Hand-over after the visit to the hotel group.

They want a delivery robot that carries parcels and meals from the front desk to guests' rooms and rides the lifts on its own. Night staff are short, and guests complain about waiting.

**What it carries**
- Two separately locked cabins, so that one trip serves two guests: at least 30 and 20 litres, 10 kg each.
- Even the smaller must take a meal box 270 mm wide, 300 deep and 200 high.
- Half a litre of spilt drink must stay in the cabin.

**Where it goes**
- Through a 550 mm clear opening. At most 550 mm long on the move, 1,100 mm high and 75 kg empty.
- Guests stand close: an opening door may reach no more than 50 mm beyond the robot's outline.
- 1.5 m/s in corridors, stopping within 1 m on the level. Ramps of 7 degrees.
- Lift gaps of 40 mm, square sills of 10 mm, and cable ridges 25 mm high with 1 in 2 sides.
- Eight hours on a charge. It charges at their existing dock, whose two electrodes sit one above the other, 22 mm apart, with their middle 140 mm above the floor.

**Safety**
- A closing door may press a hand with 140 N at most (ISO/TS 15066).
- It should stand a sideways push at the top of a fifth of its own weight.
- If it dies in a lift, one person must be able to push it out, even with a flat battery.

**Business**
- 2,000 a year, at a middle price.
- The maker builds service robots in small series. It has no press tools for sheet metal, and final assembly is by hand.

---

**What the corridor asks**

The robot weighs 63 kg, or 83 kg loaded (814 N). On a 7 degree ramp the pull is 814 × sin 7° = 99 N. At a wheel radius of 82.5 mm, that is 4.1 N m for each of two wheels.

1. **Cabins one above the other.** Side by side, two 270 mm boxes take 540 of the 550 mm opening and leave 10 for walls and clearance. One behind the other, they need 600 mm of length. Stacked, the body is 396 × 466 mm, and 420 × 490 over rubber bumpers that run round its foot.

2. **The lidar looks through a slit between base and column.** From the top it would miss suitcases. The slit is 29 mm high and starts 208 mm above the floor. Four 20 mm steel posts carry the column. Posts and cables stand inside a neck that lies in the lidar's blind quarter.

**Getting over lift sills**

3. **Two hub motors at mid-length, four castors.** The robot turns on the spot, as a lift requires. Each motor gives 5 N m rated and 15 peak against the 4.1 above. At 1.5 m/s, 5 N m is 91 W of its 200.

4. **Rockers instead of sprung wheels.** A spring's preload hardly grows with payload, so most of the extra 20 kg would go to the castors. Here each rocker carries a drive wheel 68 mm behind its pivot and a front castor whose tread trails 72 mm ahead. Driving forward, the tyre takes about half of the rocker's load.
   - The pivot lies only 70 mm high, so braking takes no load off the tyres.
   - The pin is 20 mm steel. If the two pivots bore all 814 N, each pin would carry 407 N at 20.6 mm from its post, with the tyre's 209 N of it standing 49 mm further out: 18.6 N m, or 24 MPa.

5. **Bolts lock the rockers on floors and ramps.** Otherwise a push from behind would tip the body on its pivots. A sprung 10 mm bolt enters each rocker, and the controller draws it only for sills, gaps, ridges and the ends of ramps. Oil dampers calm the pitching.

**Two doors in one face**

6. **Sliding doors.** A hinged leaf over a 309 mm mouth swings out about as far, against the 50 allowed. The lower door rises 264 mm behind the upper one.

7. **The upper door sinks on leaning rails.** If it rose 305 mm, its top would stand at 1,195 mm, over the height limit and in front of the screen. Sinking straight, it meets the sill after 278 mm. So its rails lean 7.5 degrees: a stroke of 322 mm drops it 319 and brings it 42 forward, past the sill. Its top then lies at 571 mm, under the opening's foot at 585.

8. **One cross shaft for each door.** It turns a pinion at both sides, so the door can't cock. A worm gear motor drives it through a belt at one to one and locks the cabin by itself.
   - 0.65 N m / 13 mm = 50 N; after 2% lost in each of belt, two meshes and idler journal, 46 N remain. The upper door with its arms weighs an estimated 14 N.
   - The carriages are rated at 2.55 kN.
   - The upper rack, driven at the shaft's height of 536 mm, would reach down to 215, into the lidar slit. An idler lifts the mesh to 567, and the rack stops at 246.

9. **Fingers.** Each door shuts onto a rubber switching edge, and current limiting holds the drive to 60 N. A steel guard in each arm slot leaves two slits of 4 mm.

**Carrying the column**

10. **A plate sandwich below, folded sheet above.** The base is a 6 mm floor and a 5 mm cover, held apart by posts. The column's side frames stand 62 mm outboard of the front neck posts, so the deck under them works in bending. It is 5 mm S235. At a 10 mm sill taken at 0.5 m/s, I estimate up to 120 MPa against a yield of 235, still to be tested.

11. **Sealed cabin trays.** Level floors end in dams 22 mm high: above, the foot of the door frame; below, a strip glued in behind the switching edge. Each tray holds 306 × 345 × 22 mm less its round corners, about 2.3 litres. Going down a 7 degree ramp, a dam of 9 mm would hold back only 9² / (2 tan 7°) × 309 mm³, about 0.1 litre. Drips outside leave through drains beside the neck.

**Stopping, and being pushed when dead**

12. **Spring-applied brakes of 6 N m in the hubs** close at any loss of power. A release button frees them from a separate 0.6 Ah pack: 0.6 Ah / 0.9 A = 40 minutes.

13. **Battery.** 25.9 V × 20 Ah = 518 Wh; at 60 W that lasts 8.6 hours. The pack slides in through a rear hatch and plugs itself in.

**Making 2,000 a year**

- Shells, doors and liners: injection moulded ABS, with 0.6 to 1 degree of draft on most walls.
- Lower dam: routed from 3 mm ABS sheet, as a moulded one would trap the core of the liner's mould.
- Frames, brackets and arms: laser cut and folded steel with pressed-in nuts, which needs no press tools.
- Rockers: gravity die cast A356, machined alike on both sides so that one part serves left and right.
- Pivot posts: milled 6061. Shafts, pins and pinions: free-cutting steel.
- Racks: moulded acetal. Idlers: moulded PA6.
- Bought: hub motors, castors, dampers, locking solenoids, rails, door motors, belts, batteries, computer, touch panel, wheel driver and sensors.

**Cables**

No cable moves with a door. Motor leads have loops for the rockers' swing. The trunk and sensor cables rise through grommets inside the neck.

**Assembly and service**

1. Fit bridges, battery box and floor sensors to the floor plate, then the finished wheel units from above.
2. Wire the base, close it with the cover plate, and add skirts, collar and slit deck.
3. Set the column deck with sill and slit roof, then the column with rails and door drives.
4. Fit rear plates and electronics, upper liner with door frame, lower liner with its dam, doors and guards.
5. Fit head deck and cap, then idlers, racks and pinions. Set each rack on a 0.1 mm shim.
6. Close the panels and slide in the battery.

Two screws free the battery hatch. A wheel comes out downward. The lower liner draws out forward and bares belts and motors.

**Check against the brief**

- Cabins: met; about 34.8 and 24.8 litres inside the liners alone, each locked by its own worm gear. The lower mouth is 309 × 214 mm, and the cabin 347 deep behind its dam, for the box of 270 × 200 and 300 deep. What force a shut door withstands isn't shown: worm gear, belt and racks have to be worked out for it.
- Payload 2 × 10 kg: designed for; strength to be tested.
- Spill: met at rest on the level, 2.3 litres in each tray. Met by calculation going down a 7 degree ramp, where each dam holds back 22² / (2 tan 7°) × 309 mm³, about 0.6 litre. Braking at 1.46 m/s² tilts the liquid by 8.5 degrees, more than the ramp does: a dam then holds back just 0.5 litre, with nothing left for the surge, and at the spring brakes' 10 degrees only 0.4, or 0.3 at the 13 degrees that they give a nearly empty robot. So both dams must be higher, for which the lower mouth has 14 mm over the box, and the surge is to be tested.
- Size: met, 420 × 490 × 975 mm against 550 × 550 × 1,100. Mass: met, 63 kg against 75.
- Door reach: met, 30 mm beyond the bumper, of the 50 allowed.
- Speed: the motors' 173 rpm on 165 mm wheels gives just 1.5 m/s, so it is to be measured, on a low battery too.
- Stopping: 10 N m / 82.5 mm = 121 N gives 1.46 m/s² and 0.77 m, before reaction time. The whole distance, with the grip it needs, is to be tested.
- Ramp: motor and brake torque suffice; grip to be tested. The spring brakes need about 2 m from full speed downhill, so ramps are taken slowly.
- Gaps, sills and ridges: to be tested, with sills at 0.5 m/s and ridges at 0.3. Standing level, the screw heads under the skirts clear a 25 mm ridge by just under 4.
- Eight hours: 8.6 by calculation with a new pack, but the 60 W is an estimate, to be measured; once it has lost over 7% of its capacity, it falls short. A 24 Ah pack would do down to 80%, if the box can take it. Dock: the contacts' heights fit, 129 and 151 mm. They lie 9 mm inside the bumper's outline, so the electrodes' reach is to be tested.
- Hand force: to be measured. The worst place is the gap that closes beside the upper door, estimated at 107 N. A hand that lies on the lower dam is pressed down 11 mm before it meets the switching edge, and further on a higher dam, so that is to be measured too.
- Sideways push: missed. The front castors bear half the rockers' load, which brings the tipping line in to 138 mm: 618 N × 138 / 975 mm gives about 87 N, against 124. The tyres already fill the body's width, so a wider stance would take a wider body. All wheels must move out 57 mm a side, which leaves 8 mm a side in the 550 mm opening. That gives 618 N × 195 / 975 mm = 124 N, with nothing to spare, so the push has to be tested on the wider base, and so has the drive through the opening; if 8 mm is too little, the top must come down. The model has neither the wider base, the higher dams nor the door release yet, and can't be released without all three.
- Pushing it when dead: the brakes can be held free for 40 minutes. The push over a lift gap, with the rockers locked, is to be tested.
- Riding the lifts alone: open; how the robot calls them has to be worked out with the hotel group.
- Price: not costed.

Trade-offs I accept:
- A 12 inch pizza box won't lie flat, as the cabins narrow to 302 mm.
- The open upper door shades the lidar, so it opens only at a standstill.
Hazards I don't accept:
- A steady push of an estimated 46 N at the top tilts the empty robot onto its stops while its bolts are drawn. So they stay in on floors and ramps, and are drawn only for sills, gaps, ridges and the ends of ramps; grip in braking, and the push it bears with them drawn, have to be tested.
- The doors have no hand release. Each needs one that uncouples its worm gear, to free a hand caught when power fails; its security has to be worked out.

design.py (build123d, millimetres) builds the pieces and their assembly, and ends with product, the parts list, where each made piece names the folder of its shop programs. Its other words: bodies: what moves as one, the first standing still; joins: how the copies of a body hold; joints: a tree, each at 0 in the pose drawn; stops: copies that meet at the end of a range; loops: pins that close a linkage; couples: gears, screws, belts and cables; rolls: how it runs on the floor; order: each copy with the way it comes from, and how far; show: about six seconds of the product at work; along: threaded on before the wire is fixed; carries: the load of its use; yearly: how many are made in a year; spec: the ratings, loads, sizes and flows of such a product; drives: what moves each axis; tools: tool points with their payload; harnesses: wires and cables with their ends, holds and runs, cut to length. Part 1 of 4:

FILE: design.py
"""Two-cabin hotel delivery robot. The front is -y. The upper door slides down over the lower one and the sill, the lower door up behind the upper one."""

import functools
import math

from build123d import *


# ---- Body
WIDTH, LENGTH, CORNER = 396, 466, 50
HALF_W, HALF_L = WIDTH / 2, LENGTH / 2
WALL, SEAM, DRAFT = 3, 0.5, 0.6
SKIRT_Z, COLLAR_Z, SLIT_Z, ROOF_Z, BAND_Z, SILL_Z, CAP_Z, TOP_Z = 31, 173, 208, 237, 252, 267, 906, 937
WING_Y = HALF_L - CORNER  # where doors and rear panel end
BUMPER_T, BUMPER_H, BUMPER_PORT_X, BUMPER_PORT_Z = 12, 11, 92, 44.5  # section of the switching edges, and the place of their sockets
BOSS_D, PILOT_D, PILOT_DEEP = 6.4, 2.3, 8.6  # for 2.9 screws in plastic
CLEAR = {3: 3.4, 4: 4.5, 6: 6.6, 8: 9}  # ISO 273 medium clearance holes
CLINCH = {3: 4.2, 4: 5.4, 6: 8.7}  # holes for self-clinching nuts
SHEET = 2  # folded frame pieces, bent at a radius of one thickness

# ---- Face of the base
NOSE_TOP, NOSE_TIP, NOSE_Z, NOSE_R, NOSE_SEAM = 87, 28, 87, 24, 1.2  # half widths of the V, height of its tip
LENS_Z, LENS_END_Y, LENS_LAP = 150, -160, 10
SONAR_Z, SONAR_D, FUNNEL_D = 151, 52, 58
CAMERA_Z, PANE_W, PANE_H, PANE_T = 191.5, 46, 18, 1.5
LOW_X, LOW_Z, LOW_W, LOW_H, LOW_TURN = 158, 48.5, 24, 10, 12  # windows of the low obstacle sensors
LOW_SCREWS = [(-6.5, -38.7), (6.5, -38.7)]  # about the corner's centre
CLIFF, CLIFF_EAR, CLIFF_OUT, CLIFF_PITCH, CLIFF_TURN, CLIFF_NOTCH = (16, 8, 15), 3, 34, 24, 55, 14  # a sensor in each corner looks at the floor outside the castor
RIM_W, LEDGE_W, TRIM_T = 10, 30, 2.5
COLLAR_SCREWS = [(x, y) for x in (-178, 178) for y in (-130, 140)]
NECK = [(-58, -98), (58, -98), (158, 2), (158, 219), (-158, 219), (-158, 2)]  # lies in the lidar's blind quarter

# ---- Chassis
FLOOR_Z, FLOOR_T, COVER_Z, COVER_T = 34, 6, 192, 5  # undersides and thicknesses of the two plates
FLOOR_TOP, COVER_TOP = FLOOR_Z + FLOOR_T, COVER_Z + COVER_T
SKIRT_SCREWS = [(-185, 119), (185, 119), (-56, 220), (56, 220)]
CASTOR_D, CASTOR_W, CASTOR_H, CASTOR_T, TRAIL, STEM_D, STEM_L = 75, 25, 100, 2.5, 20, 12, 25
ROCKER_X, REAR_CASTOR_X, CASTOR_Y = 118, 126, {"front": -160, "rear": 160}
CASTOR_WELL, WELL_RUN, STEM_HOLE = 120, (-1, 5), 12.5  # the front wells are drawn out for the rockers' swing
ARCH_X, ARCH_Y = 98.5, (-84, 84)  # open under wheel and axle clamp: a wheel comes out downward
BRIDGE_T, BRIDGE_IN, BRIDGE_OUT, BRIDGE_END = 4, 96, 205, 227  # thickness, the middles of the legs, the end of the outer foot
BRIDGE_TOP = CASTOR_H + BRIDGE_T
BRIDGE_FEET = {"front": [(-42, -124), (42, -124), (-24, -218), (24, -218)], "rear": [(-80, 78), (80, 78), (-71, 218), (71, 218)]}
BAY_Y, BAY_PITCH = 142, (156, 68)  # one hole pattern takes wheel driver or power board
POST_AT, POST_D, NECK_POST_D = {"front": (72, -191), "rear": (166, 160), "side": (180, -104)}, 14, 20
NECK_POSTS = [(-100, -16), (100, -16), (-128, 168), (128, 168)]
RISERS, RISER_D = [(-45, 196), (45, 196)], 28  # cable ways from base to column
LIDAR_Y, LIDAR_D, LIDAR_H, LIDAR_PITCH = -163, 60, 38.5, 60
BRACKET_Y, BRACKET_FEET = 207, [(-30, 190), (30, 190)]  # inner face of the two sensor brackets
SENSOR_Y, SENSOR_DEEP, SENSOR_PITCH = BRACKET_Y + SHEET, 20, 34
HEADLIGHT_X, HEADLIGHT_Z, STANDOFF_H, PILLAR_H = 128, 161, 8, 10
REAR_CAMERA, FAN, FAN_LEAD, FAN_PITCH = (98, 156), (-98, 148), (-58, 172), 50  # x and z
CONTACT_Z, CONTACT_PITCH, CONTACT_L, CONTACT_W, CONTACT_T, TAB_W = 140, 22, 64, 12, 0.8, 6.3  # the tails are DIN 46244 tabs
BLOCK_W, BLOCK_H, BLOCK_SCREW_X = 104, 48, 43

# ---- Battery: it slides in on two runners through a hatch in the rear skirt, and plugs itself in at the end of its box
BATTERY, BATTERY_PLAY, BATTERY_WAY, RUNNER, RUNNER_X = (116, 284, 50), 1.5, 120, (12, 280, 5), 44  # 28 cells 21700 in two layers
HATCH, HATCH_T, HATCH_PITCH, HATCH_PILLAR = (163, 53), 3, 142, 20
PAD, PAD_X, PAD_SQUEEZE = (36, 44, 5), 39, 1.3  # foam on the hatch presses the pack home
LEG_Y, BATTERY_Z = BRIDGE_OUT + BRIDGE_T / 2, FLOOR_TOP + RUNNER[2] + BATTERY[2] / 2
HATCH_Y = LEG_Y + HATCH_PILLAR
BATTERY_Y = HATCH_Y - PAD[2] + PAD_SQUEEZE - BATTERY[1] / 2
PLUG_NOSE, PLUG_FLANGE, PLUG_BACK, PLUG_PITCH = (30, 14, 12), (60, 20, 6), (24, 12, 12), 46
BOX_T, BOX_FOOT, BOX_END, BOX_SCREWS = 2, 76, 60, [(x, y) for x in (-70, 70) for y in (-45, 45)]
BOX_FRONT, BOX_TOP = BATTERY_Y - BATTERY[1] / 2 - PLUG_FLANGE[2], BATTERY_Z + BATTERY[2] / 2 + BATTERY_PLAY + BOX_T
RESERVE, RESERVE_PITCH, RESERVE_DROP, RESERVE_EAR = (120, 56, 18), 80, 53, 9  # the small pack that frees the brakes of a dead robot

# ---- Drive wheels and suspension
WHEEL_D, WHEEL_W, WHEEL_X, HUB_D = 165, 45, 167, 124
AXLE_Z, AXLE_D, AXLE_FLATS = WHEEL_D / 2, 17, 14
SADDLE_W, SADDLE_Z = 54, AXLE_Z - 6.5  # the axle's flat stands 0.5 proud, so that the clamp squeezes it
CLAMP_PITCH, CLAMP_T, CLAMP_TAP = (20, 36), 6, 16
# Each rocker shares its load between a drive wheel and a front castor, so the tyres' grip grows with the payload.
# Its pivot lies low: braking takes no load off the tyres, and an edge lifts the castor that meets it.
PIVOT_Y, PIVOT_Z, ROCK = -68, 70, (-7, 9)  # and the degrees that it swings, castor up and castor down
ROCKER_W, ROCKER_TOP, ROCKER_KEEL, ROCKER_TAIL, ROCKER_NOSE_T, NUT_SEAT_D = 36, 164, 52, 48, 12, 28
ROCKER_TIP, ROCKER_BROW = CASTOR_Y["front"] - 22, CASTOR_Y["front"] + 16
# Except at sills, gaps, ridges and the ends of ramps, a sprung bolt stands in a slot of each rocker, and a push on the body is borne by the front castors.
BOLT_D, BOLT_Z, BOLT_OUT, BOLT_STROKE, BOLT_GAP, BOLT_SLOT = 10, 140, 9, 8, 1.2, (24, 12, 8)
BOLT_SLOT_Y = PIVOT_Y - BOLT_D / 2 - BOLT_GAP + BOLT_SLOT[0] / 2
SOLENOID_D, SOLENOID_L, SOLENOID_THREAD = 26, 42, (16, 1.5)
# While the bolts are drawn, an oil damper between rocker and post calms the body's pitching.
DAMPER_FOOT, DAMPER_L, DAMPER_LEAN, DAMPER_STROKE, BALL_D, BALL_STUD, BALL_TAP = (38, 84), 125, 38, 40, 10, 10, 12  # fitted at half stroke
CLIP_D, CLIP_W, CLIP_Z = 1, 9.3, -3
CAST_DRAFT, CAST_STOCK, CORED_D = 2, 2, 19
STOP_D, STOP_H, STOP_STUD, STOP_Y = 20, 20, 18, (PIVOT_Y - 65.2, PIVOT_Y + 52.8)  # hard rubber stops, which meet the cover plate
PIN_D, PIN_PLAY, PIN_PRESS, PIN_HEAD = 20, 0.03, 0.05, (24, 2.5)
BUSH_D, BUSH_FLANGE, SHIM_T, END_PLAY = 23, 1.5, 1, 0.1  # seat of a 20 x 23 flanged composite bush
GROOVE_D, GROOVE_W, CIRCLIP_T = 19, 1.3, 1.2  # DIN 471
PIVOT_POST_T, PIVOT_POST_Y = 20, (-88, -26)
PIVOT_STACK = ROCKER_W + 2 * (BUSH_FLANGE + SHIM_T + END_PLAY)
PIVOT_X = ROCKER_X - (PIVOT_STACK + PIVOT_POST_T) / 2
BALL_RISE = ROCKER_X - ROCKER_W / 2 - PIVOT_X
DAMPER_HEAD = Plane(Location((0, *DAMPER_FOOT), (DAMPER_LEAN - 90, 0, 90)) * Pos(-DAMPER_L, 0, 0))  # at the upper ball: z along its stud, x down the damper
DAMPER_SEAT = DAMPER_HEAD.offset(-BALL_RISE)
GROOVE_Z, PIN_L = PIVOT_POST_T + PIVOT_STACK, 65
PIVOT_SCREW_Y, PIVOT_TOP_Y, PIVOT_TAP, DOWEL_PITCH, DOWEL_D, DOWEL_DEEP = -49, -76, 18, 34, 5, 10
END_TAP = {3: 9, 6: 14, 8: 16}  # thread depth in the ends of shafts and round posts

# ---- Column frame
DECK_Z, DECK_T, MID_Z, HEAD_Z = 252, 5, 560, 902
DECK_TOP, HEAD_TOP = DECK_Z + DECK_T, HEAD_Z + SHEET
FRAME_IN, FLANGE_X, FLANGE_SCREW_X = 161.5, 183.5, 175
FOOT_X, FOOT_SCREW_X = 136, 143  # the feet turn inward, where a driver has room
FRAME_OUT = FRAME_IN + SHEET
FACE_Y = 2 - WING_Y  # front of the door frame
MOUTH_Y, BACK_Y, PLATE_Y = FACE_Y + WALL, 170, 178  # liners' mouths and backs, rear plates
FOOT_SCREW_Y, HEAD_SCREW_Y, MID_SCREW_Y = (-150, -5, 140), (-150, 140), (-145, 30, 148)
CAP_SCREWS = {20: [(-167, -206), (167, -206)], 30: [(-150, 205), (150, 205)]}  # by the height of their pillars, before and behind the frame
CAP_BOSS_D, INSERT_D, INSERT_L, CAP_RIB_X = 9, 5, 8, (-90, 0, 90)  # short bosses with heat-set inserts
SILL_SCREWS = [(-120, -202), (120, -202), (-165, 204), (165, 204)]
ROOF_SCREWS = [(x, y) for x in (-100, 100) for y in (-160, 205)]
DRAINS, DRAIN_D, KERB_H, KERB_T = [(x, y) for x in (-170, 170) for y in (-70, 90)], 6, 9, 1.5  # what reaches the slit roof drips out beside the neck
PLATE_Z, PLATE_H, PLATE_ROW = {"lower": 390, "upper": 760}, 120, 45
LINER_T, LINER_W, LINER_R, LINER_SCREW_X = 3, 315, 16, 115
LINER_PAD_T, LINER_PAD_Y = 10, (-100, 70)
LINER_Z = {"lower": (DECK_TOP + LINER_PAD_T, 509), "upper": (MID_Z, 900)}  # 27 and 40 litres with the room behind the doors
LINER_FRONT, LINER_PLAY = {"lower": -WING_Y, "upper": MOUTH_Y}, 1  # the lower liner draws out through the door frame and bares the door drives
DAM_H, CHEEK_T = 22, 1.8  # each cabin is a sealed tray that holds half a litre even down a ramp: above, the door frame dams it, below, a strip behind the switching edge
LAMP_X, EYE_X, LAMP_Z = 85, -85, {"lower": 474, "upper": 850}  # cabin lamp and camera
OPENING_TOP, DIVIDER_Z, DIVIDER_Y, DIVIDER_SCREW_X = 890, (511, MID_Z + LINER_T), -214, 60
SLOT_X, SLOT_Z = (172, 190.5), (308, 849)  # the two slots that the door arms run in
SLIT, GUARD_Y, GUARD_HALF = 4, (-176, -158), (297.5, 307, 314)  # a black guard in each leaves two slits too narrow for a finger; from its middle to fold, screw and end
GUARD_Z = sum(SLOT_Z) / 2
GUARD_SCREWS = [(sum(GUARD_Y) / 2, GUARD_Z + s * GUARD_HALF[1]) for s in (-1, 1)]
MASK = (124, 572, 0.5)
TAB_X, WELL_D, PLUG_D = 100, 10, 13
PANEL_MID = (SILL_Z + CAP_Z) / 2
SIDE_WELLS = [(y, PANEL_MID + z) for y in (-75, 130) for z in (-297, 297)] + [(6, PANEL_MID)]
REAR_WELLS = [(x, z) for x in (-140, 140) for z in (PLATE_Z["lower"] - PLATE_ROW, PLATE_Z["upper"] + PLATE_ROW)]

# ---- Doors
EDGE_Z, EDGE_LIP, EDGE_GAP = {"lower": LINER_Z["lower"][0] + LINER_T, "upper": HEAD_Z}, (1.5, 2.5), 1  # seats of the switching edges that the doors shut onto; a lip hides each seat's rim
DOOR_Z = {"lower": (EDGE_Z["lower"] + BUMPER_H + EDGE_GAP, 556), "upper": (545, EDGE_Z["upper"] - BUMPER_H - EDGE_GAP)}
LOWER_HALF_W, LOWER_FRONT, DOOR_LIP = 179, 220, 10
STROKE, SHAFT_Y, SHAFT_Z = {"lower": 264, "upper": 322}, {"lower": -122, "upper": -40}, 536  # each door clears its whole opening
TILT = {"lower": 0, "upper": 7.5}  # the upper door's rails lean, so that it comes forward as it sinks and passes in front of the sill
EDGE_LEAD_X, EDGE_PORT, EDGE_SOCKET, EDGE_BOSS = 140, (-194, 10), (-172.5, 275.5), (8.4, 6.8)  # the upper edge has leads, the lower a socket in its left end
RAIL_L, RAIL_H, RAIL_PITCH, RAIL_SCREWS = {"lower": 320, "upper": 380}, 10, 20, {"lower": (-90, -30, 30, 90), "upper": (-180, -80, 20, 120)}  # size 9 miniature rail
CARRIAGE_L, CARRIAGE_PITCH, BUFFER_W, BUFFER_OFF = 40, (15, 16), 12, 11  # the buffers stand beside the rails
SHUT = {"lower": -STROKE["lower"] / 2, "upper": STROKE["upper"] / 2}  # where the carriages stand, from the middles of their rails
ARM_X, ARM_T, OUTER_ARM_X, SEAT_EDGES, SEAT_HALF = FRAME_OUT + RAIL_H, 1.5, 188, (-6, 24), {"lower": 120, "upper": 142}
JOGGLE_OFF, JOGGLE_HALF, LEAF_AHEAD = -14.5, 60, 35  # about the upper carriage; the upper door is let down so far ahead of its place
EARS = {"lower": (166.2, -188, (348, 437, 526)), "upper": (180.7, -204, (668, 739, 810))}  # x of the screws, y of the seats, heights; the arms stop 25 short of the slots' ends
MODULE, PINION_TEETH, IDLER_TEETH, RACK_TEETH, FACE_W, BACKLASH = 1, 26, 36, {"lower": 91, "upper": 105}, 8, 0.1
PINION_R, IDLER_R = MODULE * PINION_TEETH / 2, MODULE * IDLER_TEETH / 2
RACK_X, RACK_OFF, RACK_FOOT, RACK_BACK, RACK_WAY = ARM_X + ARM_T, 27, 3, 14, (14, 22)  # the open upper door's racks dip through the column deck
RACK_SCREWS = {door: [(-9, v) for v in places] for door, places in (("lower", (-113, 0, 113)), ("upper", (-135, -45, 45, 135)))}
# An idler over each of the upper door's pinions drives the rack at the column's mid-height, where the long stroke has room both ways.
IDLER_AT, IDLER_HUB, IDLER_RIM, IDLER_WEB, IDLER_BACKLASH = (SHAFT_Y["upper"], SHAFT_Z + PINION_R + IDLER_R), 13, 28, 3, 0.2
IDLER_GATES, IDLER_GATE_D = [tuple(place.position)[:2] for place in PolarLocations((IDLER_HUB + IDLER_RIM) / 4, 3)], 2.4
IDLER_PIN_D, IDLER_COLLAR, IDLER_PILOT, IDLER_TAP, IDLER_PLAY, IDLER_WASHER = 8, 14, 1.8, 9, 0.2, (12, 4.3, 1)
IDLER_PIN_L, IDLER_JOURNAL = RACK_X + FACE_W + IDLER_PLAY - FRAME_OUT, FACE_W + 2 * IDLER_PLAY
RACK_GEAR = {"lower": (SHAFT_Y["lower"], SHAFT_Z, PINION_R), "upper": (*IDLER_AT, IDLER_R)}
TRACK = {door: Location((0, y, z), (-TILT[door], 0, 0)) * Pos(0, -r - RACK_OFF, 0) for door, (y, z, r) in RACK_GEAR.items()}  # the middle of each door's rails, with z along them
SHAFT_D, SHAFT_PLAY, SHAFT_FLAT, PINION_HUB = 8, 0.05, 3, (16, 10)
PINION_L, WASHER_T, RACK_SLOT = FACE_W + PINION_HUB[1], 0.8, (5.2, 3.6)  # the slots let each rack be set to its pinion
SHAFT_L = 2 * (RACK_X + FACE_W)
BELT_PITCH, BELT_TEETH, BELT_W, PULLEY_TEETH, PULLEY_X, BELT_OFF = 3, 100, 9, 24, 125.5, 13.85  # HTD 3M
BELT_SPAN, PULLEY_R = (BELT_TEETH - PULLEY_TEETH) * BELT_PITCH / 2, PULLEY_TEETH * BELT_PITCH / math.tau - 0.38
SET_SCREW_OFF, PULLEY_FLAT_L, ACCESS_D = 3.75, 12, 9
MOTOR_X, MOTOR_HOLES, SPINE_SCREW_X = 122, [(x, y) for x in (-35, 13) for y in (-15, 15)], 110
MOTOR_Y = {door: y + BELT_SPAN for door, y in SHAFT_Y.items()}
DOOR_SIDE = {"lower": -1, "upper": 1}  # the side of each door's motor and end sensors
END_SENSOR_OFF = 30
END_SENSOR_REACH = {door: stroke / 2 + SEAT_HALF[door] - 3 for door, stroke in STROKE.items()}  # the arm covers a sensor 3 before the stop, at a gap of 2.5
MOTOR_SCREWS = {door: [(MOTOR_Y[door] + s * u, SHAFT_Z + v) for u, v in MOTOR_HOLES] for door, s in DOOR_SIDE.items()}

# ---- Cap
TRAY_RIM, TRAY_DEEP, TRAY_Y = 34, 5, (-203, 132)
TRAY_SLOPE, RIM_RISE = 45, 1.4  # degrees
SCREEN_AT, SCREEN_TILT, POD, POD_TAPER = (0, -129, 960.7), 9, (288, 186), 18
GLASS, GLASS_T, TAPE_T, DISPLAY, SCREEN_CASE = (264, 164), 2, 1, (222, 125), (244, 146, 16)
NOTCH_W, NOTCH_Y, BUTTON_Y, BUTTON_X = 170, 170, 202, 52  # well of the stop, power and release buttons
READER, SPEAKER, SPEAKER_PITCH, AERIALS = (100, 30), (-95, 40), 33, [(-40, 100), (40, 100)]
TRAY_Z, NOTCH_Z = TOP_Z - TRAY_DEEP, CAP_Z + WALL
ISLAND_Z, ISLAND_TAPER, ISLANDS = TRAY_Z + 10, 30, {SPEAKER: 62, READER: 44}  # grille and reader stand higher than a spill can rise in the tray
SPEAKER_Z = ISLAND_Z - WALL - 7

# ---- Circuit boards
BOARD_T, POWER_BOARD, CABIN_BOARD, CABIN_PITCH, LED_BOARD, LED_PITCH = 1.6, (170, 84), (150, 96), (140, 86), (80, 18), 70

# ---- Sockets of bought units
DRIVER_H, COMPUTER, COMPUTER_PITCH, COMPUTER_PORT_H, SCREEN_PORT_Y, MOUNT_H = 30, (150, 96, 38), (166, 60), 16, 55, 3.5
DRIVER_SOCKETS = {"supply": (-20, 10, 16, 8.6), "bus": (20, 10, 12.7, 6), "left phases": (-56, 18, 19.4, 8.4), "right phases": (56, 18, 19.4, 8.4),
                  "left sensors": (-56, -4, 18.2, 4.8), "right sensors": (56, -4, 18.2, 4.8)}  # x, y, width, depth
COMPUTER_SOCKETS = {"lidar": (32, -1), "front camera": (52, -1), "rear camera": (-42, -1), "supply": (-30, 1), "lower camera": (22, 1), "upper camera": (42, 1), "screen": (62, 1)}  # x, down or up
MOTOR_PORT, STOP_TERMINALS = (-82, 0, -35), (26, 10)
SCREEN_SOCKETS = {"data": (-40, 10.2), "speaker": (-95, 6.2), "reader": (100, 10.2), "supply": (40, 7.8)}  # x, width

# ---- Nets of the plugs, from pin 1
PINS = {name: nets.split() for name, nets in {
    "battery": "GND VBAT", "drive": "GND VDRIVE", "charge": "CHARGE GND", "bus": "CANH CANL GND DRIVE_ENABLE", "brake": "BRAKE GND",
    "trunk": "GND KEY_A KEY_B VSAFE VBRAKE +24V CANH CANL GND RELEASE", "buttons": "STOP VSAFE STOP VBRAKE KEY_A KEY_B PUSH RELEASE",
    "bolt": "VBRAKE BOLT", "reserve": "+12V_AUX GND RESERVE", **{f"{end} {side} cliff": f"+12V_AUX GND CLIFF_{end}_{side}".upper() for end in ("front", "rear") for side in ("left", "right")},
    "sonar": "+12V_AUX GND TRIGGER ECHO", "left low": "+12V_AUX GND LOW_LEFT", "right low": "+12V_AUX GND LOW_RIGHT", "lights": "+12V_AUX LIGHTS", "fan": "+12V_AUX FAN",
    "front edge": "FRONT_EDGE GND", "rear edge": "REAR_EDGE GND", "lower edge": "LOWER_EDGE GND", "upper edge": "UPPER_EDGE GND", "computer": "GND CANL +12V CANH", "screen": "+12V_AUX GND",
    "lower motor": "LOWER_M1 LOWER_M2 +3V3 GND LOWER_A LOWER_B", "lower ends": "+12V_AUX GND LOWER_SHUT +12V_AUX GND LOWER_OPEN", "lower lamp": "+12V_AUX LOWER_LAMP",
    "upper motor": "UPPER_M1 UPPER_M2 +3V3 GND UPPER_A UPPER_B", "upper ends": "+12V_AUX GND UPPER_OPEN +12V_AUX GND UPPER_SHUT", "upper lamp": "+12V_AUX UPPER_LAMP"}.items()}

SIDES, ENDS, DOORS = (-1, 1), ("front", "rear"), ("lower", "upper")
CUT, KEEP = Mode.SUBTRACT, Mode.INTERSECT
UPRIGHT = (Align.CENTER, Align.CENTER, Align.MIN)
SCREEN = Location(SCREEN_AT, (SCREEN_TILT, 0, 0))


# ---- Sketch planes, sketches and features that many pieces share
def level(z):
    """Sketch in x and y; extrudes upward."""
    return Plane.XY.offset(z)


def facing(y):
    """Sketch in x and z; extrudes toward the front."""
    return Plane.XZ.offset(-y)


def beside(x):
    """Sketch in y and z; extrudes to the right."""
    return Plane.YZ.offset(x)


def lean(height, angle=DRAFT):
    return height * math.tan(math.radians(angle))


def corners(pitch_u, pitch_v, u=0, v=0):
    return [(u + a * pitch_u / 2, v + b * pitch_v / 2) for a in SIDES for b in SIDES]


def pair(pitch, u=0, v=0):
    return [(u + a * pitch / 2, v) for a in SIDES]


def both_ends(points):
    return [(x, end * y) for end in SIDES for x, y in points]


def on_rail(door, u=0, v=0):
    """y and z of the point that lies u behind the middle of a door's rail and v up along it."""
    return tuple((TRACK[door] * Pos(0, u, v)).position)[1:]


def on_carriage(door, u=0, v=0):
    return on_rail(door, u, SHUT[door] + v)


def discs(plane, points, d):
    with BuildSketch(plane) as sketch:
        with Locations(*points):
            Circle(d / 2)
    return sketch.sketch


def pads(plane, points, w, h, r=0):
    with BuildSketch(plane) as sketch:
        with Locations(*points):
            if not r:
                Rectangle(w, h)
            elif 2 * r >= min(w, h):
                SlotOverall(max(w, h), min(w, h), rotation=90 * (h > w))
            else:
                RectangleRounded(w, h, r)
    return sketch.sketch


def span(plane, u0, u1, v0, v1, r=0):
    return pads(plane, [((u0 + u1) / 2, (v0 + v1) / 2)], abs(u1 - u0), abs(v1 - v0), r)


def plan(z, inset=0):
    """The body's rounded rectangle, drawn in by inset."""
    return pads(level(z), [(0, 0)], WIDTH - 2 * inset, LENGTH - 2 * inset, CORNER - inset)


def outline(plane, points, r=0):
    """A polygon; a third number on a corner is its own radius."""
    if sum(a[0] * b[1] - a[1] * b[0] for a, b in zip(points, points[1:] + points[:1])) < 0:
        points = points[::-1]
    with BuildSketch(plane) as sketch:
        Polygon(*[p[:2] for p in points], align=None)
        for u, v, radius in ((*p, r)[:3] for p in points):
            if radius:
                fillet(sketch.vertices().sort_by_distance((u, v, 0))[0], radius)
    return sketch.sketch


def mirrored(half):
    """The corners of a symmetric outline from those of its right half."""
    return half + [(-p[0], *p[1:]) for p in half[::-1]]


def strip(plane, points, t):
    """Section of a sheet folded square along its middle line, with an inner radius of t."""
    ways = [(Vector(b) - Vector(a)).normalized() for a, b in zip(points, points[1:])]
    edges = {1: [], -1: []}
    for point, before, after in zip(points, [Vector()] + ways, ways + [Vector()]):
        across, turn = Vector(0, 0, 1).cross(before + after), round(before.cross(after).Z)
        for side in SIDES:
            corner = Vector(point) + across * (side * t / 2)
            edges[side].append((corner.X, corner.Y, abs(turn) * (t if turn == side else 2 * t)))
    return outline(plane, edges[1] + edges[-1][::-1])


def hexagon(plane, across_flats):
    with BuildSketch(plane) as sketch:
        RegularPolygon(across_flats / 2, 6, major_radius=False)
    return sketch.sketch


def holes(plane, points, d, depth):
    extrude(discs(plane, points, d), depth, mode=CUT)


def cones(plane, points, d, length, draft=DRAFT, mode=Mode.ADD):
    """Drafted bosses or cored holes: d at the plane, growing by the draft along length."""
    for point in points:
        loft([discs(plane, [point], d), discs(plane.offset(length), [point], d + 2 * lean(abs(length), draft))], mode=mode)


def pilots(plane, points, depth, d=PILOT_D):
    cones(plane, points, d, depth, -DRAFT, CUT)


def wells(plane, points, depth):
    """Sunk seats for M4 screws: the seat's underside lies on the plane, and the mouth, which takes a plug, at depth."""
    way = math.copysign(1, depth)
    cones(plane, points, WELL_D + 2.8, depth - way * 2)
    cones(plane.offset(depth), points, WELL_D, way * WALL - depth, -DRAFT, CUT)
    holes(plane.offset(depth), points, PLUG_D + 0.4, -way)
    holes(plane, points, CLEAR[4] + 1, way * WALL)


def turned(profile, mode=Mode.ADD):
    revolve(outline(Plane.XZ, profile), Axis.Z, mode=mode)


CASTORS = [(s * x, CASTOR_Y[end]) for s in SIDES for end, x in zip(ENDS, (ROCKER_X, REAR_CASTOR_X))]
POSTS = {place: pair(2 * x, 0, y) for place, (x, y) in POST_AT.items()}
PIVOT_SCREWS, PIVOT_TOPS, DOWELS = pair(2 * PIVOT_X, 0, PIVOT_SCREW_Y), pair(2 * PIVOT_X, 0, PIVOT_TOP_Y), corners(2 * PIVOT_X, DOWEL_PITCH, 0, PIVOT_SCREW_Y)
FOOT_SCREWS = [(s * FOOT_SCREW_X, y) for s in SIDES for y in FOOT_SCREW_Y]
LOW_SENSORS = [Location((s * (HALF_W - CORNER), -WING_Y, FLOOR_TOP), (0, 0, s * LOW_TURN)) for s in SIDES]
LOW_HOLES = [tuple((place * Pos(*p)).position)[:2] for place in LOW_SENSORS for p in LOW_SCREWS]
CLIFF_SENSORS = [Location((s * (HALF_W - CORNER), end * WING_Y, FLOOR_TOP), (0, 0, s * turn)) * Pos(0, -CLIFF_OUT) for end, turn in ((-1, CLIFF_TURN), (1, 180 - CLIFF_TURN)) for s in SIDES]
CLIFF_HOLES = [tuple((place * Pos(*p)).position)[:2] for place in CLIFF_SENSORS for p in pair(CLIFF_PITCH)]
HATCH_SCREWS, CAP_HOLES = pair(HATCH_PITCH, 0, BATTERY_Z), sum(CAP_SCREWS.values(), [])
HEADLIGHT_HOLES = [p for s in SIDES for p in pair(LED_PITCH, s * HEADLIGHT_X, HEADLIGHT_Z)]
FRONT_SENSOR_HOLES = pair(SENSOR_PITCH, 0, SONAR_Z) + pair(SENSOR_PITCH, 0, CAMERA_Z)
POWER_HOLES, CABIN_HOLES = ([(k * u / 2, s * v / 2) for k in (-1, 0, 1) for s in SIDES] for u, v in (BAY_PITCH, CABIN_PITCH))
PILLARS = [(x, BAY_Y + y) for x, y in POWER_HOLES]
RAIL_HOLES = [on_rail(door, 0, v) for door in DOORS for v in RAIL_SCREWS[door]]
BUFFER_AT = {door: [on_rail(door, BUFFER_OFF, s * (STROKE[door] + CARRIAGE_L + BUFFER_W) / 2) for s in SIDES] for door in DOORS}
END_SENSOR_AT = {door: [on_rail(door, END_SENSOR_OFF, s * END_SENSOR_REACH[door]) for s in SIDES] for door in DOORS}
CARRIAGE_HOLES = {door: [on_carriage(door, *p) for p in corners(*CARRIAGE_PITCH)] for door in DOORS}
RACK_HOLES = {door: [on_carriage(door, RACK_OFF + u, v) for u, v in RACK_SCREWS[door]] for door in DOORS}


# ---- Skin of the base
def skirt_body(inset=0, z0=SKIRT_Z, z1=COLLAR_Z):
    """The base below the collar, which narrows toward the floor by the draft."""
    with BuildPart() as body:
        loft([plan(z, inset + lean(COLLAR_Z - z)) for z in (z0, z1)])
    return body.part


def collar_body(inset=0, z0=NOSE_Z, z1=SLIT_Z):
    with BuildPart() as body:
        loft([plan(z, inset + lean(z - COLLAR_Z)) for z in (z0, z1)])
    return body.part


def nose_gap():
    """The V of the collar's nose with its seam, seen from the front."""
    return outline(facing(-WING_Y), mirrored([(NOSE_TIP + NOSE_SEAM / 2, NOSE_Z - NOSE_SEAM, NOSE_R + NOSE_SEAM), (NOSE_TOP + NOSE_SEAM, COLLAR_Z), (NOSE_TOP + NOSE_SEAM, SLIT_Z)]))


def skirt_half(end):
    """Wall and bottom flange of the front (-1) or rear (1) skirt."""
    with BuildPart() as skirt:
        add(skirt_body())
        add(skirt_body(WALL, FLOOR_Z), mode=CUT)
        with BuildSketch(level(SKIRT_Z)):  # a narrow flange stays, with a lug at each screw
            RectangleRounded(WIDTH - 18, LENGTH - 18, CORNER - 9)
            Rectangle(WIDTH - 2 * WALL - 3.6, WHEEL_D)
            with Locations(*both_ends(SKIRT_SCREWS)):
                RectangleRounded(14, 14, 3, mode=CUT)
        extrude(amount=WALL, mode=CUT)
        holes(level(SKIRT_Z), both_ends(SKIRT_SCREWS), CLEAR[4] + 1, WALL)
        split(bisect_by=Plane((0, end * SEAM / 2, 0), z_dir=(0, end, 0)))
        holes(facing(end * HALF_L), [(end * BUMPER_PORT_X, BUMPER_PORT_Z)], 8, end * 2 * WALL)  # for the bumper's plug
    return skirt.part


def make_front_skirt():
    with BuildPart() as skirt:
        add(skirt_half(-1))
        extrude(nose_gap(), CORNER, mode=CUT)
        extrude(span(level(LENS_Z), -HALF_W, HALF_W, -HALF_L, LENS_END_Y), COLLAR_Z - LENS_Z, mode=CUT)
        extrude(pads(facing(-WING_Y), pair(2 * LOW_X, 0, LOW_Z), LOW_W, LOW_H, 3), CORNER, mode=CUT)
        holes(level(SKIRT_Z), LOW_HOLES, 7, WALL)  # clear of the low sensors' screws
    return skirt.part


def pane_seat(end, x, z):
    """Rebate and opening for a camera's window."""
    seat = facing(end * (HALF_L - PANE_T - 0.2))
    extrude(pads(seat, [(x, z)], PANE_W + 0.4, PANE_H + 0.4, 4.2), -end * WALL, mode=CUT)
    extrude(pads(seat, [(x, z)], PANE_W - 5, PANE_H - 5, 2), end * WALL, mode=CUT)


def make_rear_skirt():
    with BuildPart() as skirt:
        add(skirt_half(1))
        extrude(pads(facing(HALF_L), [(0, CONTACT_Z)], BLOCK_W + 2, BLOCK_H + 2, 7), 2 * WALL, mode=CUT)
        extrude(pads(facing(HALF_L), [(FAN[0] + 8 * k, FAN[1] - 4) for k in range(-3, 4)], 4, 44, 2), 2 * WALL, mode=CUT)  # vents
        extrude(pads(facing(HALF_L), [(0, BATTERY_Z)], HATCH[0] + 2 * SEAM, HATCH[1] + 2 * SEAM, 4 + SEAM), 2 * WALL, mode=CUT)  # the battery's way
        pane_seat(1, *REAR_CAMERA)
    return skirt.part


def make_collar():
    ledge_z, foot_z = SLIT_Z - WALL, COLLAR_Z + NOSE_SEAM
    with BuildPart() as collar:
        add(collar_body())
        fillet(collar.edges().group_by(Axis.Z)[-1], 4)
        add(collar_body(WALL, NOSE_Z, ledge_z), mode=CUT)
        loft([plan(ledge_z, RIM_W - WALL), plan(ledge_z - WALL, RIM_W - WALL + 0.2)])  # the ledge that carries the slit deck
        loft([plan(SLIT_Z, RIM_W - 0.2), plan(ledge_z, RIM_W)], mode=CUT)
        extrude(plan(ledge_z, LEDGE_W), -WALL, mode=CUT)
        extrude(span(level(NOSE_Z), -WIDTH, WIDTH, -WING_Y, LENGTH), foot_z - NOSE_Z, mode=CUT)  # below the band only the nose stays
        flank = [(NOSE_TIP, NOSE_Z + 0.1, NOSE_R), (NOSE_TOP, foot_z, 8), (WIDTH, foot_z), (WIDTH, 0)]
        extrude(outline(facing(-WING_Y), mirrored(flank)), 2 * CORNER, mode=CUT)
        rib_z = COLLAR_Z - 6  # ribs that back the skirts' top edges
        for points, w, h in (([(s * (HALF_W - 5.6), y) for s in SIDES for y in (-110, -12, 12, 110)], 3.8, 1.4), (pair(180, 0, HALF_L - 5.6), 1.4, 3.8)):
            extrude(pads(level(rib_z), points, w, h), ledge_z - rib_z, taper=-DRAFT)
            tied = [(x + math.copysign(2, x) * (w > h), y + 2 * (h > w)) for x, y in points]
            extrude(pads(level(foot_z), tied, w, h), ledge_z - foot_z, taper=-DRAFT)
        cones(level(COVER_TOP), COLLAR_SCREWS, 10, ledge_z - WALL - COVER_TOP)
        cones(level(COVER_TOP), COLLAR_SCREWS, CLEAR[4] + 1, ledge_z - COVER_TOP, -DRAFT, CUT)
        loft([discs(facing(-HALF_L - 1), [(0, SONAR_Z)], FUNNEL_D + 1), discs(facing(WALL + 1 - HALF_L), [(0, SONAR_Z)], SONAR_D - 2)], mode=CUT)
        pane_seat(-1, 0, CAMERA_Z)
    return collar.part


@functools.cache
def make_right_light_lens():
    with BuildPart() as lens:
        add(skirt_body(0, LENS_Z, COLLAR_Z))
        add(skirt_body(WALL, LENS_Z - LENS_LAP, LENS_Z))  # lap, glued behind the skirt
        add(skirt_body(TRIM_T, LENS_Z + TRIM_T, COLLAR_Z), mode=CUT)
        add(skirt_body(WALL + 2, LENS_Z - LENS_LAP, COLLAR_Z), mode=CUT)
        extrude(span(level(0), 0, WIDTH, -LENGTH, LENS_END_Y - SEAM), SLIT_Z, mode=KEEP)
        extrude(nose_gap(), CORNER, mode=CUT)
    return lens.part


def make_left_light_lens():
    with BuildPart() as lens:
        add(make_right_light_lens())
        mirror(about=Plane.YZ, mode=Mode.REPLACE)
    return lens.part


def make_camera_window():
    with BuildPart() as pane:
        extrude(pads(level(0), [(0, 0)], PANE_W, PANE_H, 4), PANE_T)
    return pane.part


def neck_body(inset, z0, z1):
    with BuildSketch(level(z0)) as foot:
        add(outline(level(0), NECK, 30))
        if inset:
            offset(amount=-inset)
    with BuildPart() as body:
        extrude(foot.sketch, z1 - z0, taper=1)
    return body.part


def make_slit_deck():
    z = SLIT_Z - WALL
    with BuildPart() as deck:
        extrude(plan(z, RIM_W + SEAM), TRIM_T)
        add(neck_body(0, z, ROOF_Z - 1))
        add(neck_body(TRIM_T, z, ROOF_Z - 1), mode=CUT)
        holes(level(z), [(0, LIDAR_Y)], LIDAR_D + 3, TRIM_T)
        holes(level(z), COLLAR_SCREWS, CLEAR[4] + 1, TRIM_T)
    return deck.part


def make_bumper():
    """Switching rubber edge as it lies round the rear skirt, with the boss of its socket"""
    with BuildPart() as edge:
        extrude(plan(SKIRT_Z, -BUMPER_T), BUMPER_H)
        fillet(edge.edges().filter_by(Axis.Z, reverse=True), 4.5)
        extrude(span(facing(HALF_L - 2), BUMPER_PORT_X - 8, BUMPER_PORT_X + 8, SKIRT_Z + 2, BUMPER_PORT_Z + 5, 4), -6.5)
        extrude(pads(facing(HALF_L - 2), [(BUMPER_PORT_X, BUMPER_PORT_Z)], 6.2, 4.8), -5.5, mode=CUT)
        add(skirt_body(), mode=CUT)
        extrude(span(level(0), -WIDTH, WIDTH, SEAM, LENGTH), COLLAR_Z, mode=KEEP)
    return edge.part


# ---- Skin of the column
def make_slit_roof():
    height = BAND_Z - SEAM - ROOF_Z
    with BuildPart() as roof:
        loft([plan(ROOF_Z, lean(height, 1)), plan(ROOF_Z + height)])
        fillet(roof.edges().group_by(Axis.Z)[0], 3)
        loft([plan(ROOF_Z + TRIM_T, TRIM_T + lean(height, 1)), plan(ROOF_Z + height, TRIM_T)], mode=CUT)
        cones(level(DECK_Z), ROOF_SCREWS, BOSS_D, ROOF_Z + 1 - DECK_Z)
        pilots(level(DECK_Z), ROOF_SCREWS, ROOF_Z + TRIM_T - DECK_Z)
        for points, d in ((NECK_POSTS, NECK_POST_D + 2), (RISERS, RISER_D)):  # a kerb round every hole that leads into the base
            cones(level(ROOF_Z + TRIM_T + KERB_H), points, d + 2 * KERB_T, -KERB_H)
            cones(level(ROOF_Z), points, d, TRIM_T + KERB_H, mode=CUT)
        holes(level(ROOF_Z), DRAINS, DRAIN_D, TRIM_T)
    return roof.part


def make_sill():
    height, inner = SILL_Z - BAND_Z, FLANGE_X + 3
    with BuildPart() as sill:
        loft([plan(BAND_Z), plan(SILL_Z, lean(height, 1))])
        fillet(sill.edges().group_by(Axis.Z)[-1], 1.5)
        loft([plan(BAND_Z, TRIM_T), plan(SILL_Z - WALL, TRIM_T + lean(height, 1))], mode=CUT)
        extrude(outline(level(SILL_Z), mirrored([(inner, FACE_Y - 0.3, 1), (inner, 188, 4), (150, 196, 4), (140, 222, 4)])), -WALL, mode=CUT)
        cones(level(DECK_TOP), SILL_SCREWS, BOSS_D, SILL_Z - 1 - DECK_TOP)
        pilots(level(DECK_TOP), SILL_SCREWS, PILOT_DEEP)
    return sill.part


def wrap(half_w, front, z0, z1, inset=0, end=-1):
    """A face with its two round corners, as a solid: the outside of a door or of the rear panel."""
    r = front - WING_Y - inset
    with BuildPart() as body:
        extrude(pads(level(z0), [(0, 0)], 2 * (half_w - inset), 2 * (front - inset), r), z1 - z0)
        drop = lean(2 * CORNER)
        extrude(outline(beside(0), [(end * WING_Y, z0), (end * WING_Y, z1), (end * (WING_Y + 2 * CORNER), z1 - drop), (end * (WING_Y + 2 * CORNER), z0 + drop)]), WIDTH, both=True, mode=KEEP)
    return body.part


def door_bosses(door, outside):
    x, y, heights = EARS[door]
    points = [(s * x, z) for s in SIDES for z in heights]
    with BuildPart() as bosses:
        cones(facing(y), points, BOSS_D, 30)
        add(outside, mode=KEEP)
        pilots(facing(y), points, {"lower": 16, "upper": 11}[door])
    return bosses.part


def make_upper_door():
    z0, z1 = DOOR_Z["upper"]
    with BuildPart() as door:
        add(wrap(HALF_W, HALF_L, z0, z1))
        add(wrap(HALF_W, HALF_L, z0 + TRIM_T, z1 - TRIM_T, WALL), mode=CUT)
        extrude(plan(z0, DOOR_LIP), z1 - z0, mode=CUT)  # leaves a lip above and below
        add(door_bosses("upper", wrap(HALF_W, HALF_L, z0, z1, 1)))
    return door.part


def make_lower_door():
    z0, z1 = DOOR_Z["lower"]
    with BuildPart() as door:
        add(wrap(LOWER_HALF_W, LOWER_FRONT, z0, z1))
        add(wrap(LOWER_HALF_W, LOWER_FRONT, z0 - 5, z1 + 5, WALL), mode=CUT)
        add(door_bosses("lower", wrap(LOWER_HALF_W, LOWER_FRONT, z0, z1, 1)))
    return door.part


def door_plan(z, half_w, front, inset=0):
    """All that a door's face and round corners enclose, seen from above."""
    return outline(level(z), mirrored([(half_w - inset, 0), (half_w - inset, inset - front, front - WING_Y - inset)])) & span(level(z), -WIDTH, WIDTH, -LENGTH, -WING_Y)


def door_edge(half_w, front, z, way):
    """Hollow switching rubber edge as it lies along a door's whole rim: the door presses a hand onto it, and runs back"""
    with BuildPart() as edge:
        extrude(pads(level(z), [(0, 0)], 2 * half_w, 2 * front, front - WING_Y), way * BUMPER_H)
        extrude(pads(level(z), [(0, 0)], 2 * (half_w - BUMPER_T), 2 * (front - BUMPER_T), front - WING_Y - BUMPER_T), way * BUMPER_H, mode=CUT)
        fillet(edge.faces().sort_by(Axis.Z)[-(way > 0)].inner_wires()[0].edges(), 2)
        split(bisect_by=facing(-WING_Y))
        extrude(door_plan(z, half_w, front) - door_plan(z, half_w, front, EDGE_LIP[0]), EDGE_LIP[1], (0, 0, -way))
    return edge.part


def make_lower_door_edge():
    with BuildPart() as edge:
        add(door_edge(LOWER_HALF_W, LOWER_FRONT, EDGE_Z["lower"], 1))
        extrude(pads(facing(MOUTH_Y), [EDGE_SOCKET], *EDGE_BOSS, 1.5), MOUTH_Y + WING_Y)
        extrude(pads(facing(MOUTH_Y), [EDGE_SOCKET], 6.2, 4.8), 5, mode=CUT)
    return edge.part


def make_upper_door_edge():
    return door_edge(HALF_W, HALF_L, EDGE_Z["upper"], -1)


def divider_body(inset, y):
    """The hollow ledge of the door frame between the two cabins."""
    half, front, (z0, z1) = LINER_W / 2 + 2 - inset, DIVIDER_Y + inset, DIVIDER_Z
    drop = lean(y - front, 1)
    with BuildPart() as body:
        extrude(outline(level(z0), mirrored([(half, y), (half - drop, front, 14 - inset)])), z1 - z0)
        extrude(outline(beside(0), [(y, z0 + inset), (y, z1 - inset), (front, z1 - inset - drop), (front, z0 + inset + drop)]), WIDTH, both=True, mode=KEEP)
    return body.part

def make_door_frame():
    inner, outer, top = SLOT_X[0], SLOT_X[1] - SEAM, HEAD_Z - SEAM
    edge = [(inner, DECK_TOP + SEAM), (inner, SILL_Z + SEAM), (outer, SILL_Z + SEAM), (outer, SLOT_Z[0]), (inner, SLOT_Z[0], 1), (inner, SLOT_Z[1], 1),
            (SLOT_X[1] - SLIT, SLOT_Z[1]), (SLOT_X[1] - SLIT, top), (TAB_X + 10, top), (TAB_X + 10, top + 7, 2), (TAB_X - 10, top + 7, 2), (TAB_X - 10, top)]
    with BuildPart() as frame:
        extrude(outline(facing(MOUTH_Y), mirrored(edge)), WALL)
        for wider, z0, z1 in ((LINER_PLAY, LINER_Z["lower"][0] - LINER_PLAY, LINER_Z["lower"][1] + LINER_PLAY), (-LINER_T, MID_Z + LINER_T + DAM_H, OPENING_TOP)):
            extrude(span(facing(MOUTH_Y), -LINER_W / 2 - wider, LINER_W / 2 + wider, z0, z1, LINER_R + wider), WALL, mode=CUT)
        extrude(pads(facing(MOUTH_Y), [EDGE_SOCKET], EDGE_BOSS[0] + 2 * LINER_PLAY, EDGE_BOSS[1] + 2 * LINER_PLAY, 2.5), WALL, mode=CUT)
        add(divider_body(0, MOUTH_Y))
        add(divider_body(WALL, MOUTH_Y), mode=CUT)
        wells(facing(MOUTH_Y), pair(2 * DIVIDER_SCREW_X, 0, SHAFT_Z), MOUTH_Y - DIVIDER_Y)
    return frame.part


def make_side_panel():
    """The right panel; turned over, it is the left one."""
    z0, z1, rear, inside = SILL_Z + SEAM, CAP_Z - SEAM, WING_Y - SEAM, beside(HALF_W - WALL)
    with BuildPart() as panel:
        extrude(span(inside, FACE_Y, rear, z0, z1), WALL)
        extrude(span(inside, FACE_Y, FACE_Y + TRIM_T, z0, z1), SLOT_X[1] + WALL - HALF_W, taper=1)  # the slot's outer edge
        for y in (-60, 60, rear - 4):  # ribs
            extrude(span(inside, y - 0.8, y + 0.8, z0 + 3, z1 - 3), -4, taper=1)
        for z in (-313, -190, -65, 65, 190, 313):
            extrude(span(inside, FACE_Y + 1, rear - 4, PANEL_MID + z - 0.8, PANEL_MID + z + 0.8), -4, taper=1)
        wells(beside(FRAME_OUT), SIDE_WELLS, HALF_W - FRAME_OUT)
    return panel.part


def make_slot_mask():
    """Black film on a side panel's ribs, which keeps the slot dark."""
    with BuildPart() as mask:
        extrude(pads(level(0), [(0, 0)], *MASK[:2], 3), MASK[2])
    return mask.part


def make_rear_panel():
    z0, z1 = SILL_Z + SEAM, CAP_Z - SEAM
    with BuildPart() as panel:
        add(wrap(HALF_W, HALF_L, z0, z1, end=1))
        add(wrap(HALF_W, HALF_L, z0 + TRIM_T, z1 - TRIM_T, WALL, end=1), mode=CUT)
        extrude(plan(z0, DOOR_LIP), z1 - z0, mode=CUT)
        wells(facing(PLATE_Y + SHEET), REAR_WELLS, PLATE_Y + SHEET - HALF_L)
        extrude(pads(facing(HALF_L), [(9 * k, z) for k in range(-8, 9) for z in (320, 470)], 3, 30, 1.5), WALL, mode=CUT)  # vents below and above the computer
    return panel.part


def liner_body(cabin, inset=0):
    """The floor is level, so that cups stand; the mould draws along the middle of floor and roof."""
    (z0, z1), sections = LINER_Z[cabin], []
    for y in (LINER_FRONT[cabin], BACK_Y - inset):
        shrink = inset + lean(y - LINER_FRONT[cabin])
        sections.append(span(facing(y), shrink - LINER_W / 2, LINER_W / 2 - shrink, z0 + inset, z1 + inset - 2 * shrink, LINER_R - inset))
    with BuildPart() as body:
        loft(sections)
    return body.part


def liner(cabin):
    z = LAMP_Z[cabin]
    bosses = pair(2 * LINER_SCREW_X, 0, PLATE_Z[cabin]) + pair(LED_PITCH, LAMP_X, z) + pair(SENSOR_PITCH, EYE_X, z)
    with BuildPart() as tub:
        add(liner_body(cabin))
        add(liner_body(cabin, LINER_T), mode=CUT)
        cones(facing(PLATE_Y), bosses, BOSS_D - 0.4, PLATE_Y - BACK_Y + 1, 2 * DRAFT)
        cones(facing(PLATE_Y), bosses, PILOT_D + 0.1, PILOT_DEEP, -2 * DRAFT, CUT)
        cones(facing(PLATE_Y), [(0, sum(LINER_Z[cabin]) / 2)], 6, PLATE_Y - BACK_Y + 1, 3)  # the sprue's stub
        extrude(pads(facing(BACK_Y), [(LAMP_X, z)], 52, 10, 3), LINER_T, mode=CUT)
        holes(facing(BACK_Y), [(EYE_X, z)], 15, LINER_T)
    return tub.part


def apron():
    return door_plan(LINER_Z["lower"][0], LOWER_HALF_W, LOWER_FRONT, EDGE_LIP[0] + SEAM)


def make_lower_liner():
    """Its floor runs on over the sill as an apron, which carries the switching edge; two cheeks close the edge's ends"""
    z, mouth = LINER_Z["lower"][0], facing(-WING_Y)
    with BuildPart() as tub:
        add(liner("lower"))
        extrude(apron(), LINER_T, (0, 0, 1))
        extrude(span(mouth, -LOWER_HALF_W, LOWER_HALF_W, z, EDGE_Z["lower"] + BUMPER_H), -CHEEK_T)
        add(liner_body("lower", LINER_T), mode=CUT)
        extrude(pads(mouth, [EDGE_SOCKET], *EDGE_BOSS, 1.5), -CHEEK_T, mode=CUT)
    return tub.part


def make_upper_liner():
    return liner("upper")


def make_lower_dam():
    """A strip of sheet across the lower liner's mouth, where a moulded dam would trap the core."""
    half = LINER_W / 2 - LINER_T - 0.1
    with BuildPart() as dam:
        extrude(outline(level(0), mirrored([(half, 0, LINER_R - LINER_T), (half, DAM_H)])), LINER_T)
        fillet(dam.faces().sort_by(Axis.Y)[-1].edges().filter_by(Axis.X), 1.2)
    return dam.part


def make_lamp_window():
    with BuildPart() as pane:
        extrude(pads(level(0), [(0, 0)], 60, 20, 4), PANE_T)
    return pane.part


def cap_body(inset=0):
    """The cap as a solid: a rim that rises toward the back round a level tray, the screen pod, two islands and the button well. With an inset, the room inside it."""
    slope, rise = inset * math.tan(math.radians(TRAY_SLOPE / 2)), 20
    with BuildPart() as pod:
        top = pads(Plane(SCREEN).offset(-inset), [(0, 0)], POD[0] - 1.5 * inset, POD[1] - 1.5 * inset, 16 - 0.75 * inset)
        extrude(top, -60, taper=-POD_TAPER)
        if not inset:
            fillet(pod.faces().sort_by(Axis(SCREEN_AT, Plane(SCREEN).z_dir))[-1].edges(), 4)
        split(bisect_by=level(TRAY_Z - inset - 1))
    with BuildPart() as body:
        loft([plan(CAP_Z, inset), plan(CAP_Z + 50, inset + lean(50, 1))])
        split(bisect_by=Plane(Location((0, -HALF_L, TOP_Z - inset), (RIM_RISE, 0, 0))), keep=Keep.BOTTOM)
        fillet(body.faces().sort_by(Axis.Z)[-1].edges(), 5 - inset)
        rims = [(TRAY_Z - inset + rise, -slope - rise / math.tan(math.radians(TRAY_SLOPE))), (TRAY_Z - inset, -slope)]
        loft([span(level(z), TRAY_RIM + d - HALF_W, HALF_W - TRAY_RIM - d, TRAY_Y[0] + d, TRAY_Y[1] - d, 18 - d) for z, d in rims], mode=CUT)
        add(pod.part)
        for point, d in ISLANDS.items():
            cones(level(ISLAND_Z - inset), [point], d - 2 * lean(inset, 45 - ISLAND_TAPER / 2), TRAY_Z - ISLAND_Z - 1, ISLAND_TAPER)
        extrude(span(level(NOTCH_Z - inset), -NOTCH_W / 2 - inset, NOTCH_W / 2 + inset, NOTCH_Y - inset, LENGTH, 16 + inset), 50, taper=-5, mode=CUT)
    return body.part


def make_cap():
    screen, rebate = Plane(SCREEN), GLASS_T + TAPE_T
    grille = [(SPEAKER[0] + 5 * i, SPEAKER[1] + 5 * j) for i in range(-3, 4) for j in range(-3, 4) if i * i + j * j < 11]
    speaker_seat, speaker_bosses = level(SPEAKER_Z), corners(SPEAKER_PITCH, SPEAKER_PITCH, *SPEAKER)
    with BuildPart() as cap:
        add(cap_body())
        add(cap_body(WALL), mode=CUT)
        extrude(pads(screen.offset(-WALL), [(0, 0)], GLASS[0] + 7, GLASS[1] + 7, 9), -TRIM_T, taper=12)  # ledge under the glass
        extrude(pads(screen.offset(-rebate), [(0, 0)], GLASS[0] + 0.6, GLASS[1] + 0.6, 5.3), rebate, taper=-12, mode=CUT)
        extrude(pads(screen.offset(-rebate), [(0, 0)], SCREEN_CASE[0] + 2, SCREEN_CASE[1] + 2, 5), -TRIM_T, taper=-12, mode=CUT)
        for height, points in CAP_SCREWS.items():
            seat = HEAD_TOP + height
            cones(level(seat), points, CAP_BOSS_D, TOP_Z + lean(points[0][1] + HALF_L, RIM_RISE) - WALL - seat + 1)
            holes(level(seat), points, INSERT_D, INSERT_L + 2)
        extrude(pads(level(HEAD_TOP), [(x, 6.5 - HALF_L) for x in CAP_RIB_X], 1.2, 8), TOP_Z - WALL - HEAD_TOP + 0.5, taper=-DRAFT)  # these ribs back the head deck over the switching edge
        cones(speaker_seat, speaker_bosses, BOSS_D, 8)
        pilots(speaker_seat, speaker_bosses, 7.6)
        holes(level(ISLAND_Z), grille, 2.4, -WALL)
        holes(level(ISLAND_Z), [READER], 25.3, -WALL)
        holes(level(NOTCH_Z), [(0, BUTTON_Y)], 22.3, -WALL)  # IEC 60947-5-1 panel holes
        holes(level(NOTCH_Z), pair(2 * BUTTON_X, 0, BUTTON_Y), 16.2, -WALL)
    return cap.part


def make_screen_tape():
    with BuildPart() as tape:
        with BuildSketch():
            RectangleRounded(GLASS[0] - 1, GLASS[1] - 1, 4.5)
            RectangleRounded(SCREEN_CASE[0] + 4, SCREEN_CASE[1] + 4, 5, mode=CUT)
        extrude(amount=TAPE_T)
    return tape.part


# ---- Chassis
def make_bottom_plate():
    face = level(FLOOR_Z)
    with BuildPart() as plate:
        extrude(plan(FLOOR_Z, 5.5), FLOOR_T)
        holes(face, CASTORS[1::2], CASTOR_WELL, FLOOR_T)
        extrude(pads(face, pair(2 * ROCKER_X, 0, CASTOR_Y["front"] + sum(WELL_RUN) / 2), CASTOR_WELL, CASTOR_WELL + WELL_RUN[1] - WELL_RUN[0], CASTOR_WELL), FLOOR_T, mode=CUT)
        for s in SIDES:  # wheel arches
            extrude(span(face, s * ARCH_X, s * WIDTH, *ARCH_Y, 10), FLOOR_T, mode=CUT)
        holes(face, POSTS["side"] + BRIDGE_FEET["front"] + BRIDGE_FEET["rear"], CLEAR[6], FLOOR_T)
        holes(face, PIVOT_SCREWS, CLEAR[8], FLOOR_T)
        holes(face, DOWELS, DOWEL_D + 0.1, FLOOR_T)
        for place in CLIFF_SENSORS:  # each looks through a notch in a castor's well
            extrude(span(Plane(place), -CLIFF_NOTCH / 2, CLIFF_NOTCH / 2, -CLIFF[1] / 2, CLIFF_OUT, 3), -FLOOR_T, mode=CUT)
        holes(face, CLIFF_HOLES, 3, FLOOR_T)
        holes(face, LOW_HOLES, CLEAR[3], FLOOR_T)
        holes(face, both_ends(SKIRT_SCREWS) + BOX_SCREWS, 4, FLOOR_T)
    return plate.part


def make_battery_hatch():
    with BuildPart() as hatch:
        extrude(pads(level(0), [(0, 0)], *HATCH, 4), HATCH_T)
        holes(level(0), pair(HATCH_PITCH), CLEAR[4], HATCH_T)
    return hatch.part


def make_cover_plate():
    face = level(COVER_Z)
    with BuildPart() as plate:
        extrude(plan(COVER_Z, 9.5), COVER_T)
        extrude(span(face, -34, 34, -LENGTH, 3 - BRACKET_Y, 4), COVER_T, mode=CUT)  # room for the front camera
        holes(face, sum(POSTS.values(), []), CLEAR[6], COVER_T)
        holes(face, NECK_POSTS + PIVOT_TOPS, CLEAR[8], COVER_T)
        holes(face, RISERS, RISER_D, COVER_T)
        holes(face, COLLAR_SCREWS, 4, COVER_T)
        holes(face, corners(LIDAR_PITCH, LIDAR_PITCH, 0, LIDAR_Y), 3, COVER_T)
    return plate.part


def bridge(end, foot, half):
    """A deck on two legs. foot: where the inner foot ends; half: the right half of its outline; both as at the rear."""
    s, low, high, top = SIDES[ENDS.index(end)], FLOOR_TOP + BRIDGE_T / 2, CASTOR_H + BRIDGE_T / 2, level(CASTOR_H)
    path = [(foot, low), (BRIDGE_IN, low), (BRIDGE_IN, high), (BRIDGE_OUT, high), (BRIDGE_OUT, low), (BRIDGE_END, low)]
    with BuildPart() as folded:
        extrude(strip(beside(0), [(s * y, z) for y, z in path], BRIDGE_T), HALF_W, both=True)
        extrude(outline(level(0), mirrored([(x, s * y, r) for x, y, r in half])), COVER_Z, mode=KEEP)
        holes(level(FLOOR_TOP), BRIDGE_FEET[end], CLINCH[6], BRIDGE_T)
        holes(top, POSTS[end], CLEAR[6], BRIDGE_T)
        holes(top, [(x, s * y) for x, y in BRACKET_FEET], 4, BRIDGE_T)
    return folded.part


def make_driver_bridge():
    """Stands between the two front castors."""
    foot = 136
    with BuildPart() as part:
        add(bridge("front", foot, [(56, 90, 0), (56, 102.5, 0), (86, 102.5, 3), (86, 199, 6), (42, 199, 0), (42, BRIDGE_END, 4)]))
        for x0, x1 in ((-HALF_W, -56), (-28, 28), (56, HALF_W)):  # two tabs stay of the inner foot
            extrude(span(level(FLOOR_TOP), x0, x1, -90, -foot), 3 * BRIDGE_T, mode=CUT)
        holes(level(CASTOR_H), corners(*BAY_PITCH, 0, -BAY_Y), 3, BRIDGE_T)
    return part.part


def make_castor_bridge():
    """Carries the two rear castors and the power board."""
    foot = 67
    with BuildPart() as part:
        add(bridge("rear", foot, [(98, foot, 4), (98, 124, 8), (178, 124, 12), (178, 194, 12), (82, 194, 3), (82, BRIDGE_END, 4)]))
        for y0, y1 in ((0, BRIDGE_IN + 2 * BRIDGE_T), (BRIDGE_OUT - 2 * BRIDGE_T, LENGTH)):  # the battery passes between the legs
            extrude(span(level(FLOOR_TOP), -BATTERY_WAY / 2, BATTERY_WAY / 2, y0, y1, 1), BRIDGE_TOP, mode=CUT)
        holes(facing(LEG_Y), HATCH_SCREWS, 4, BRIDGE_T)
        holes(level(CASTOR_H), CASTORS[1::2], STEM_HOLE, BRIDGE_T)
        holes(level(CASTOR_H), PILLARS, 3, BRIDGE_T)
    return part.part
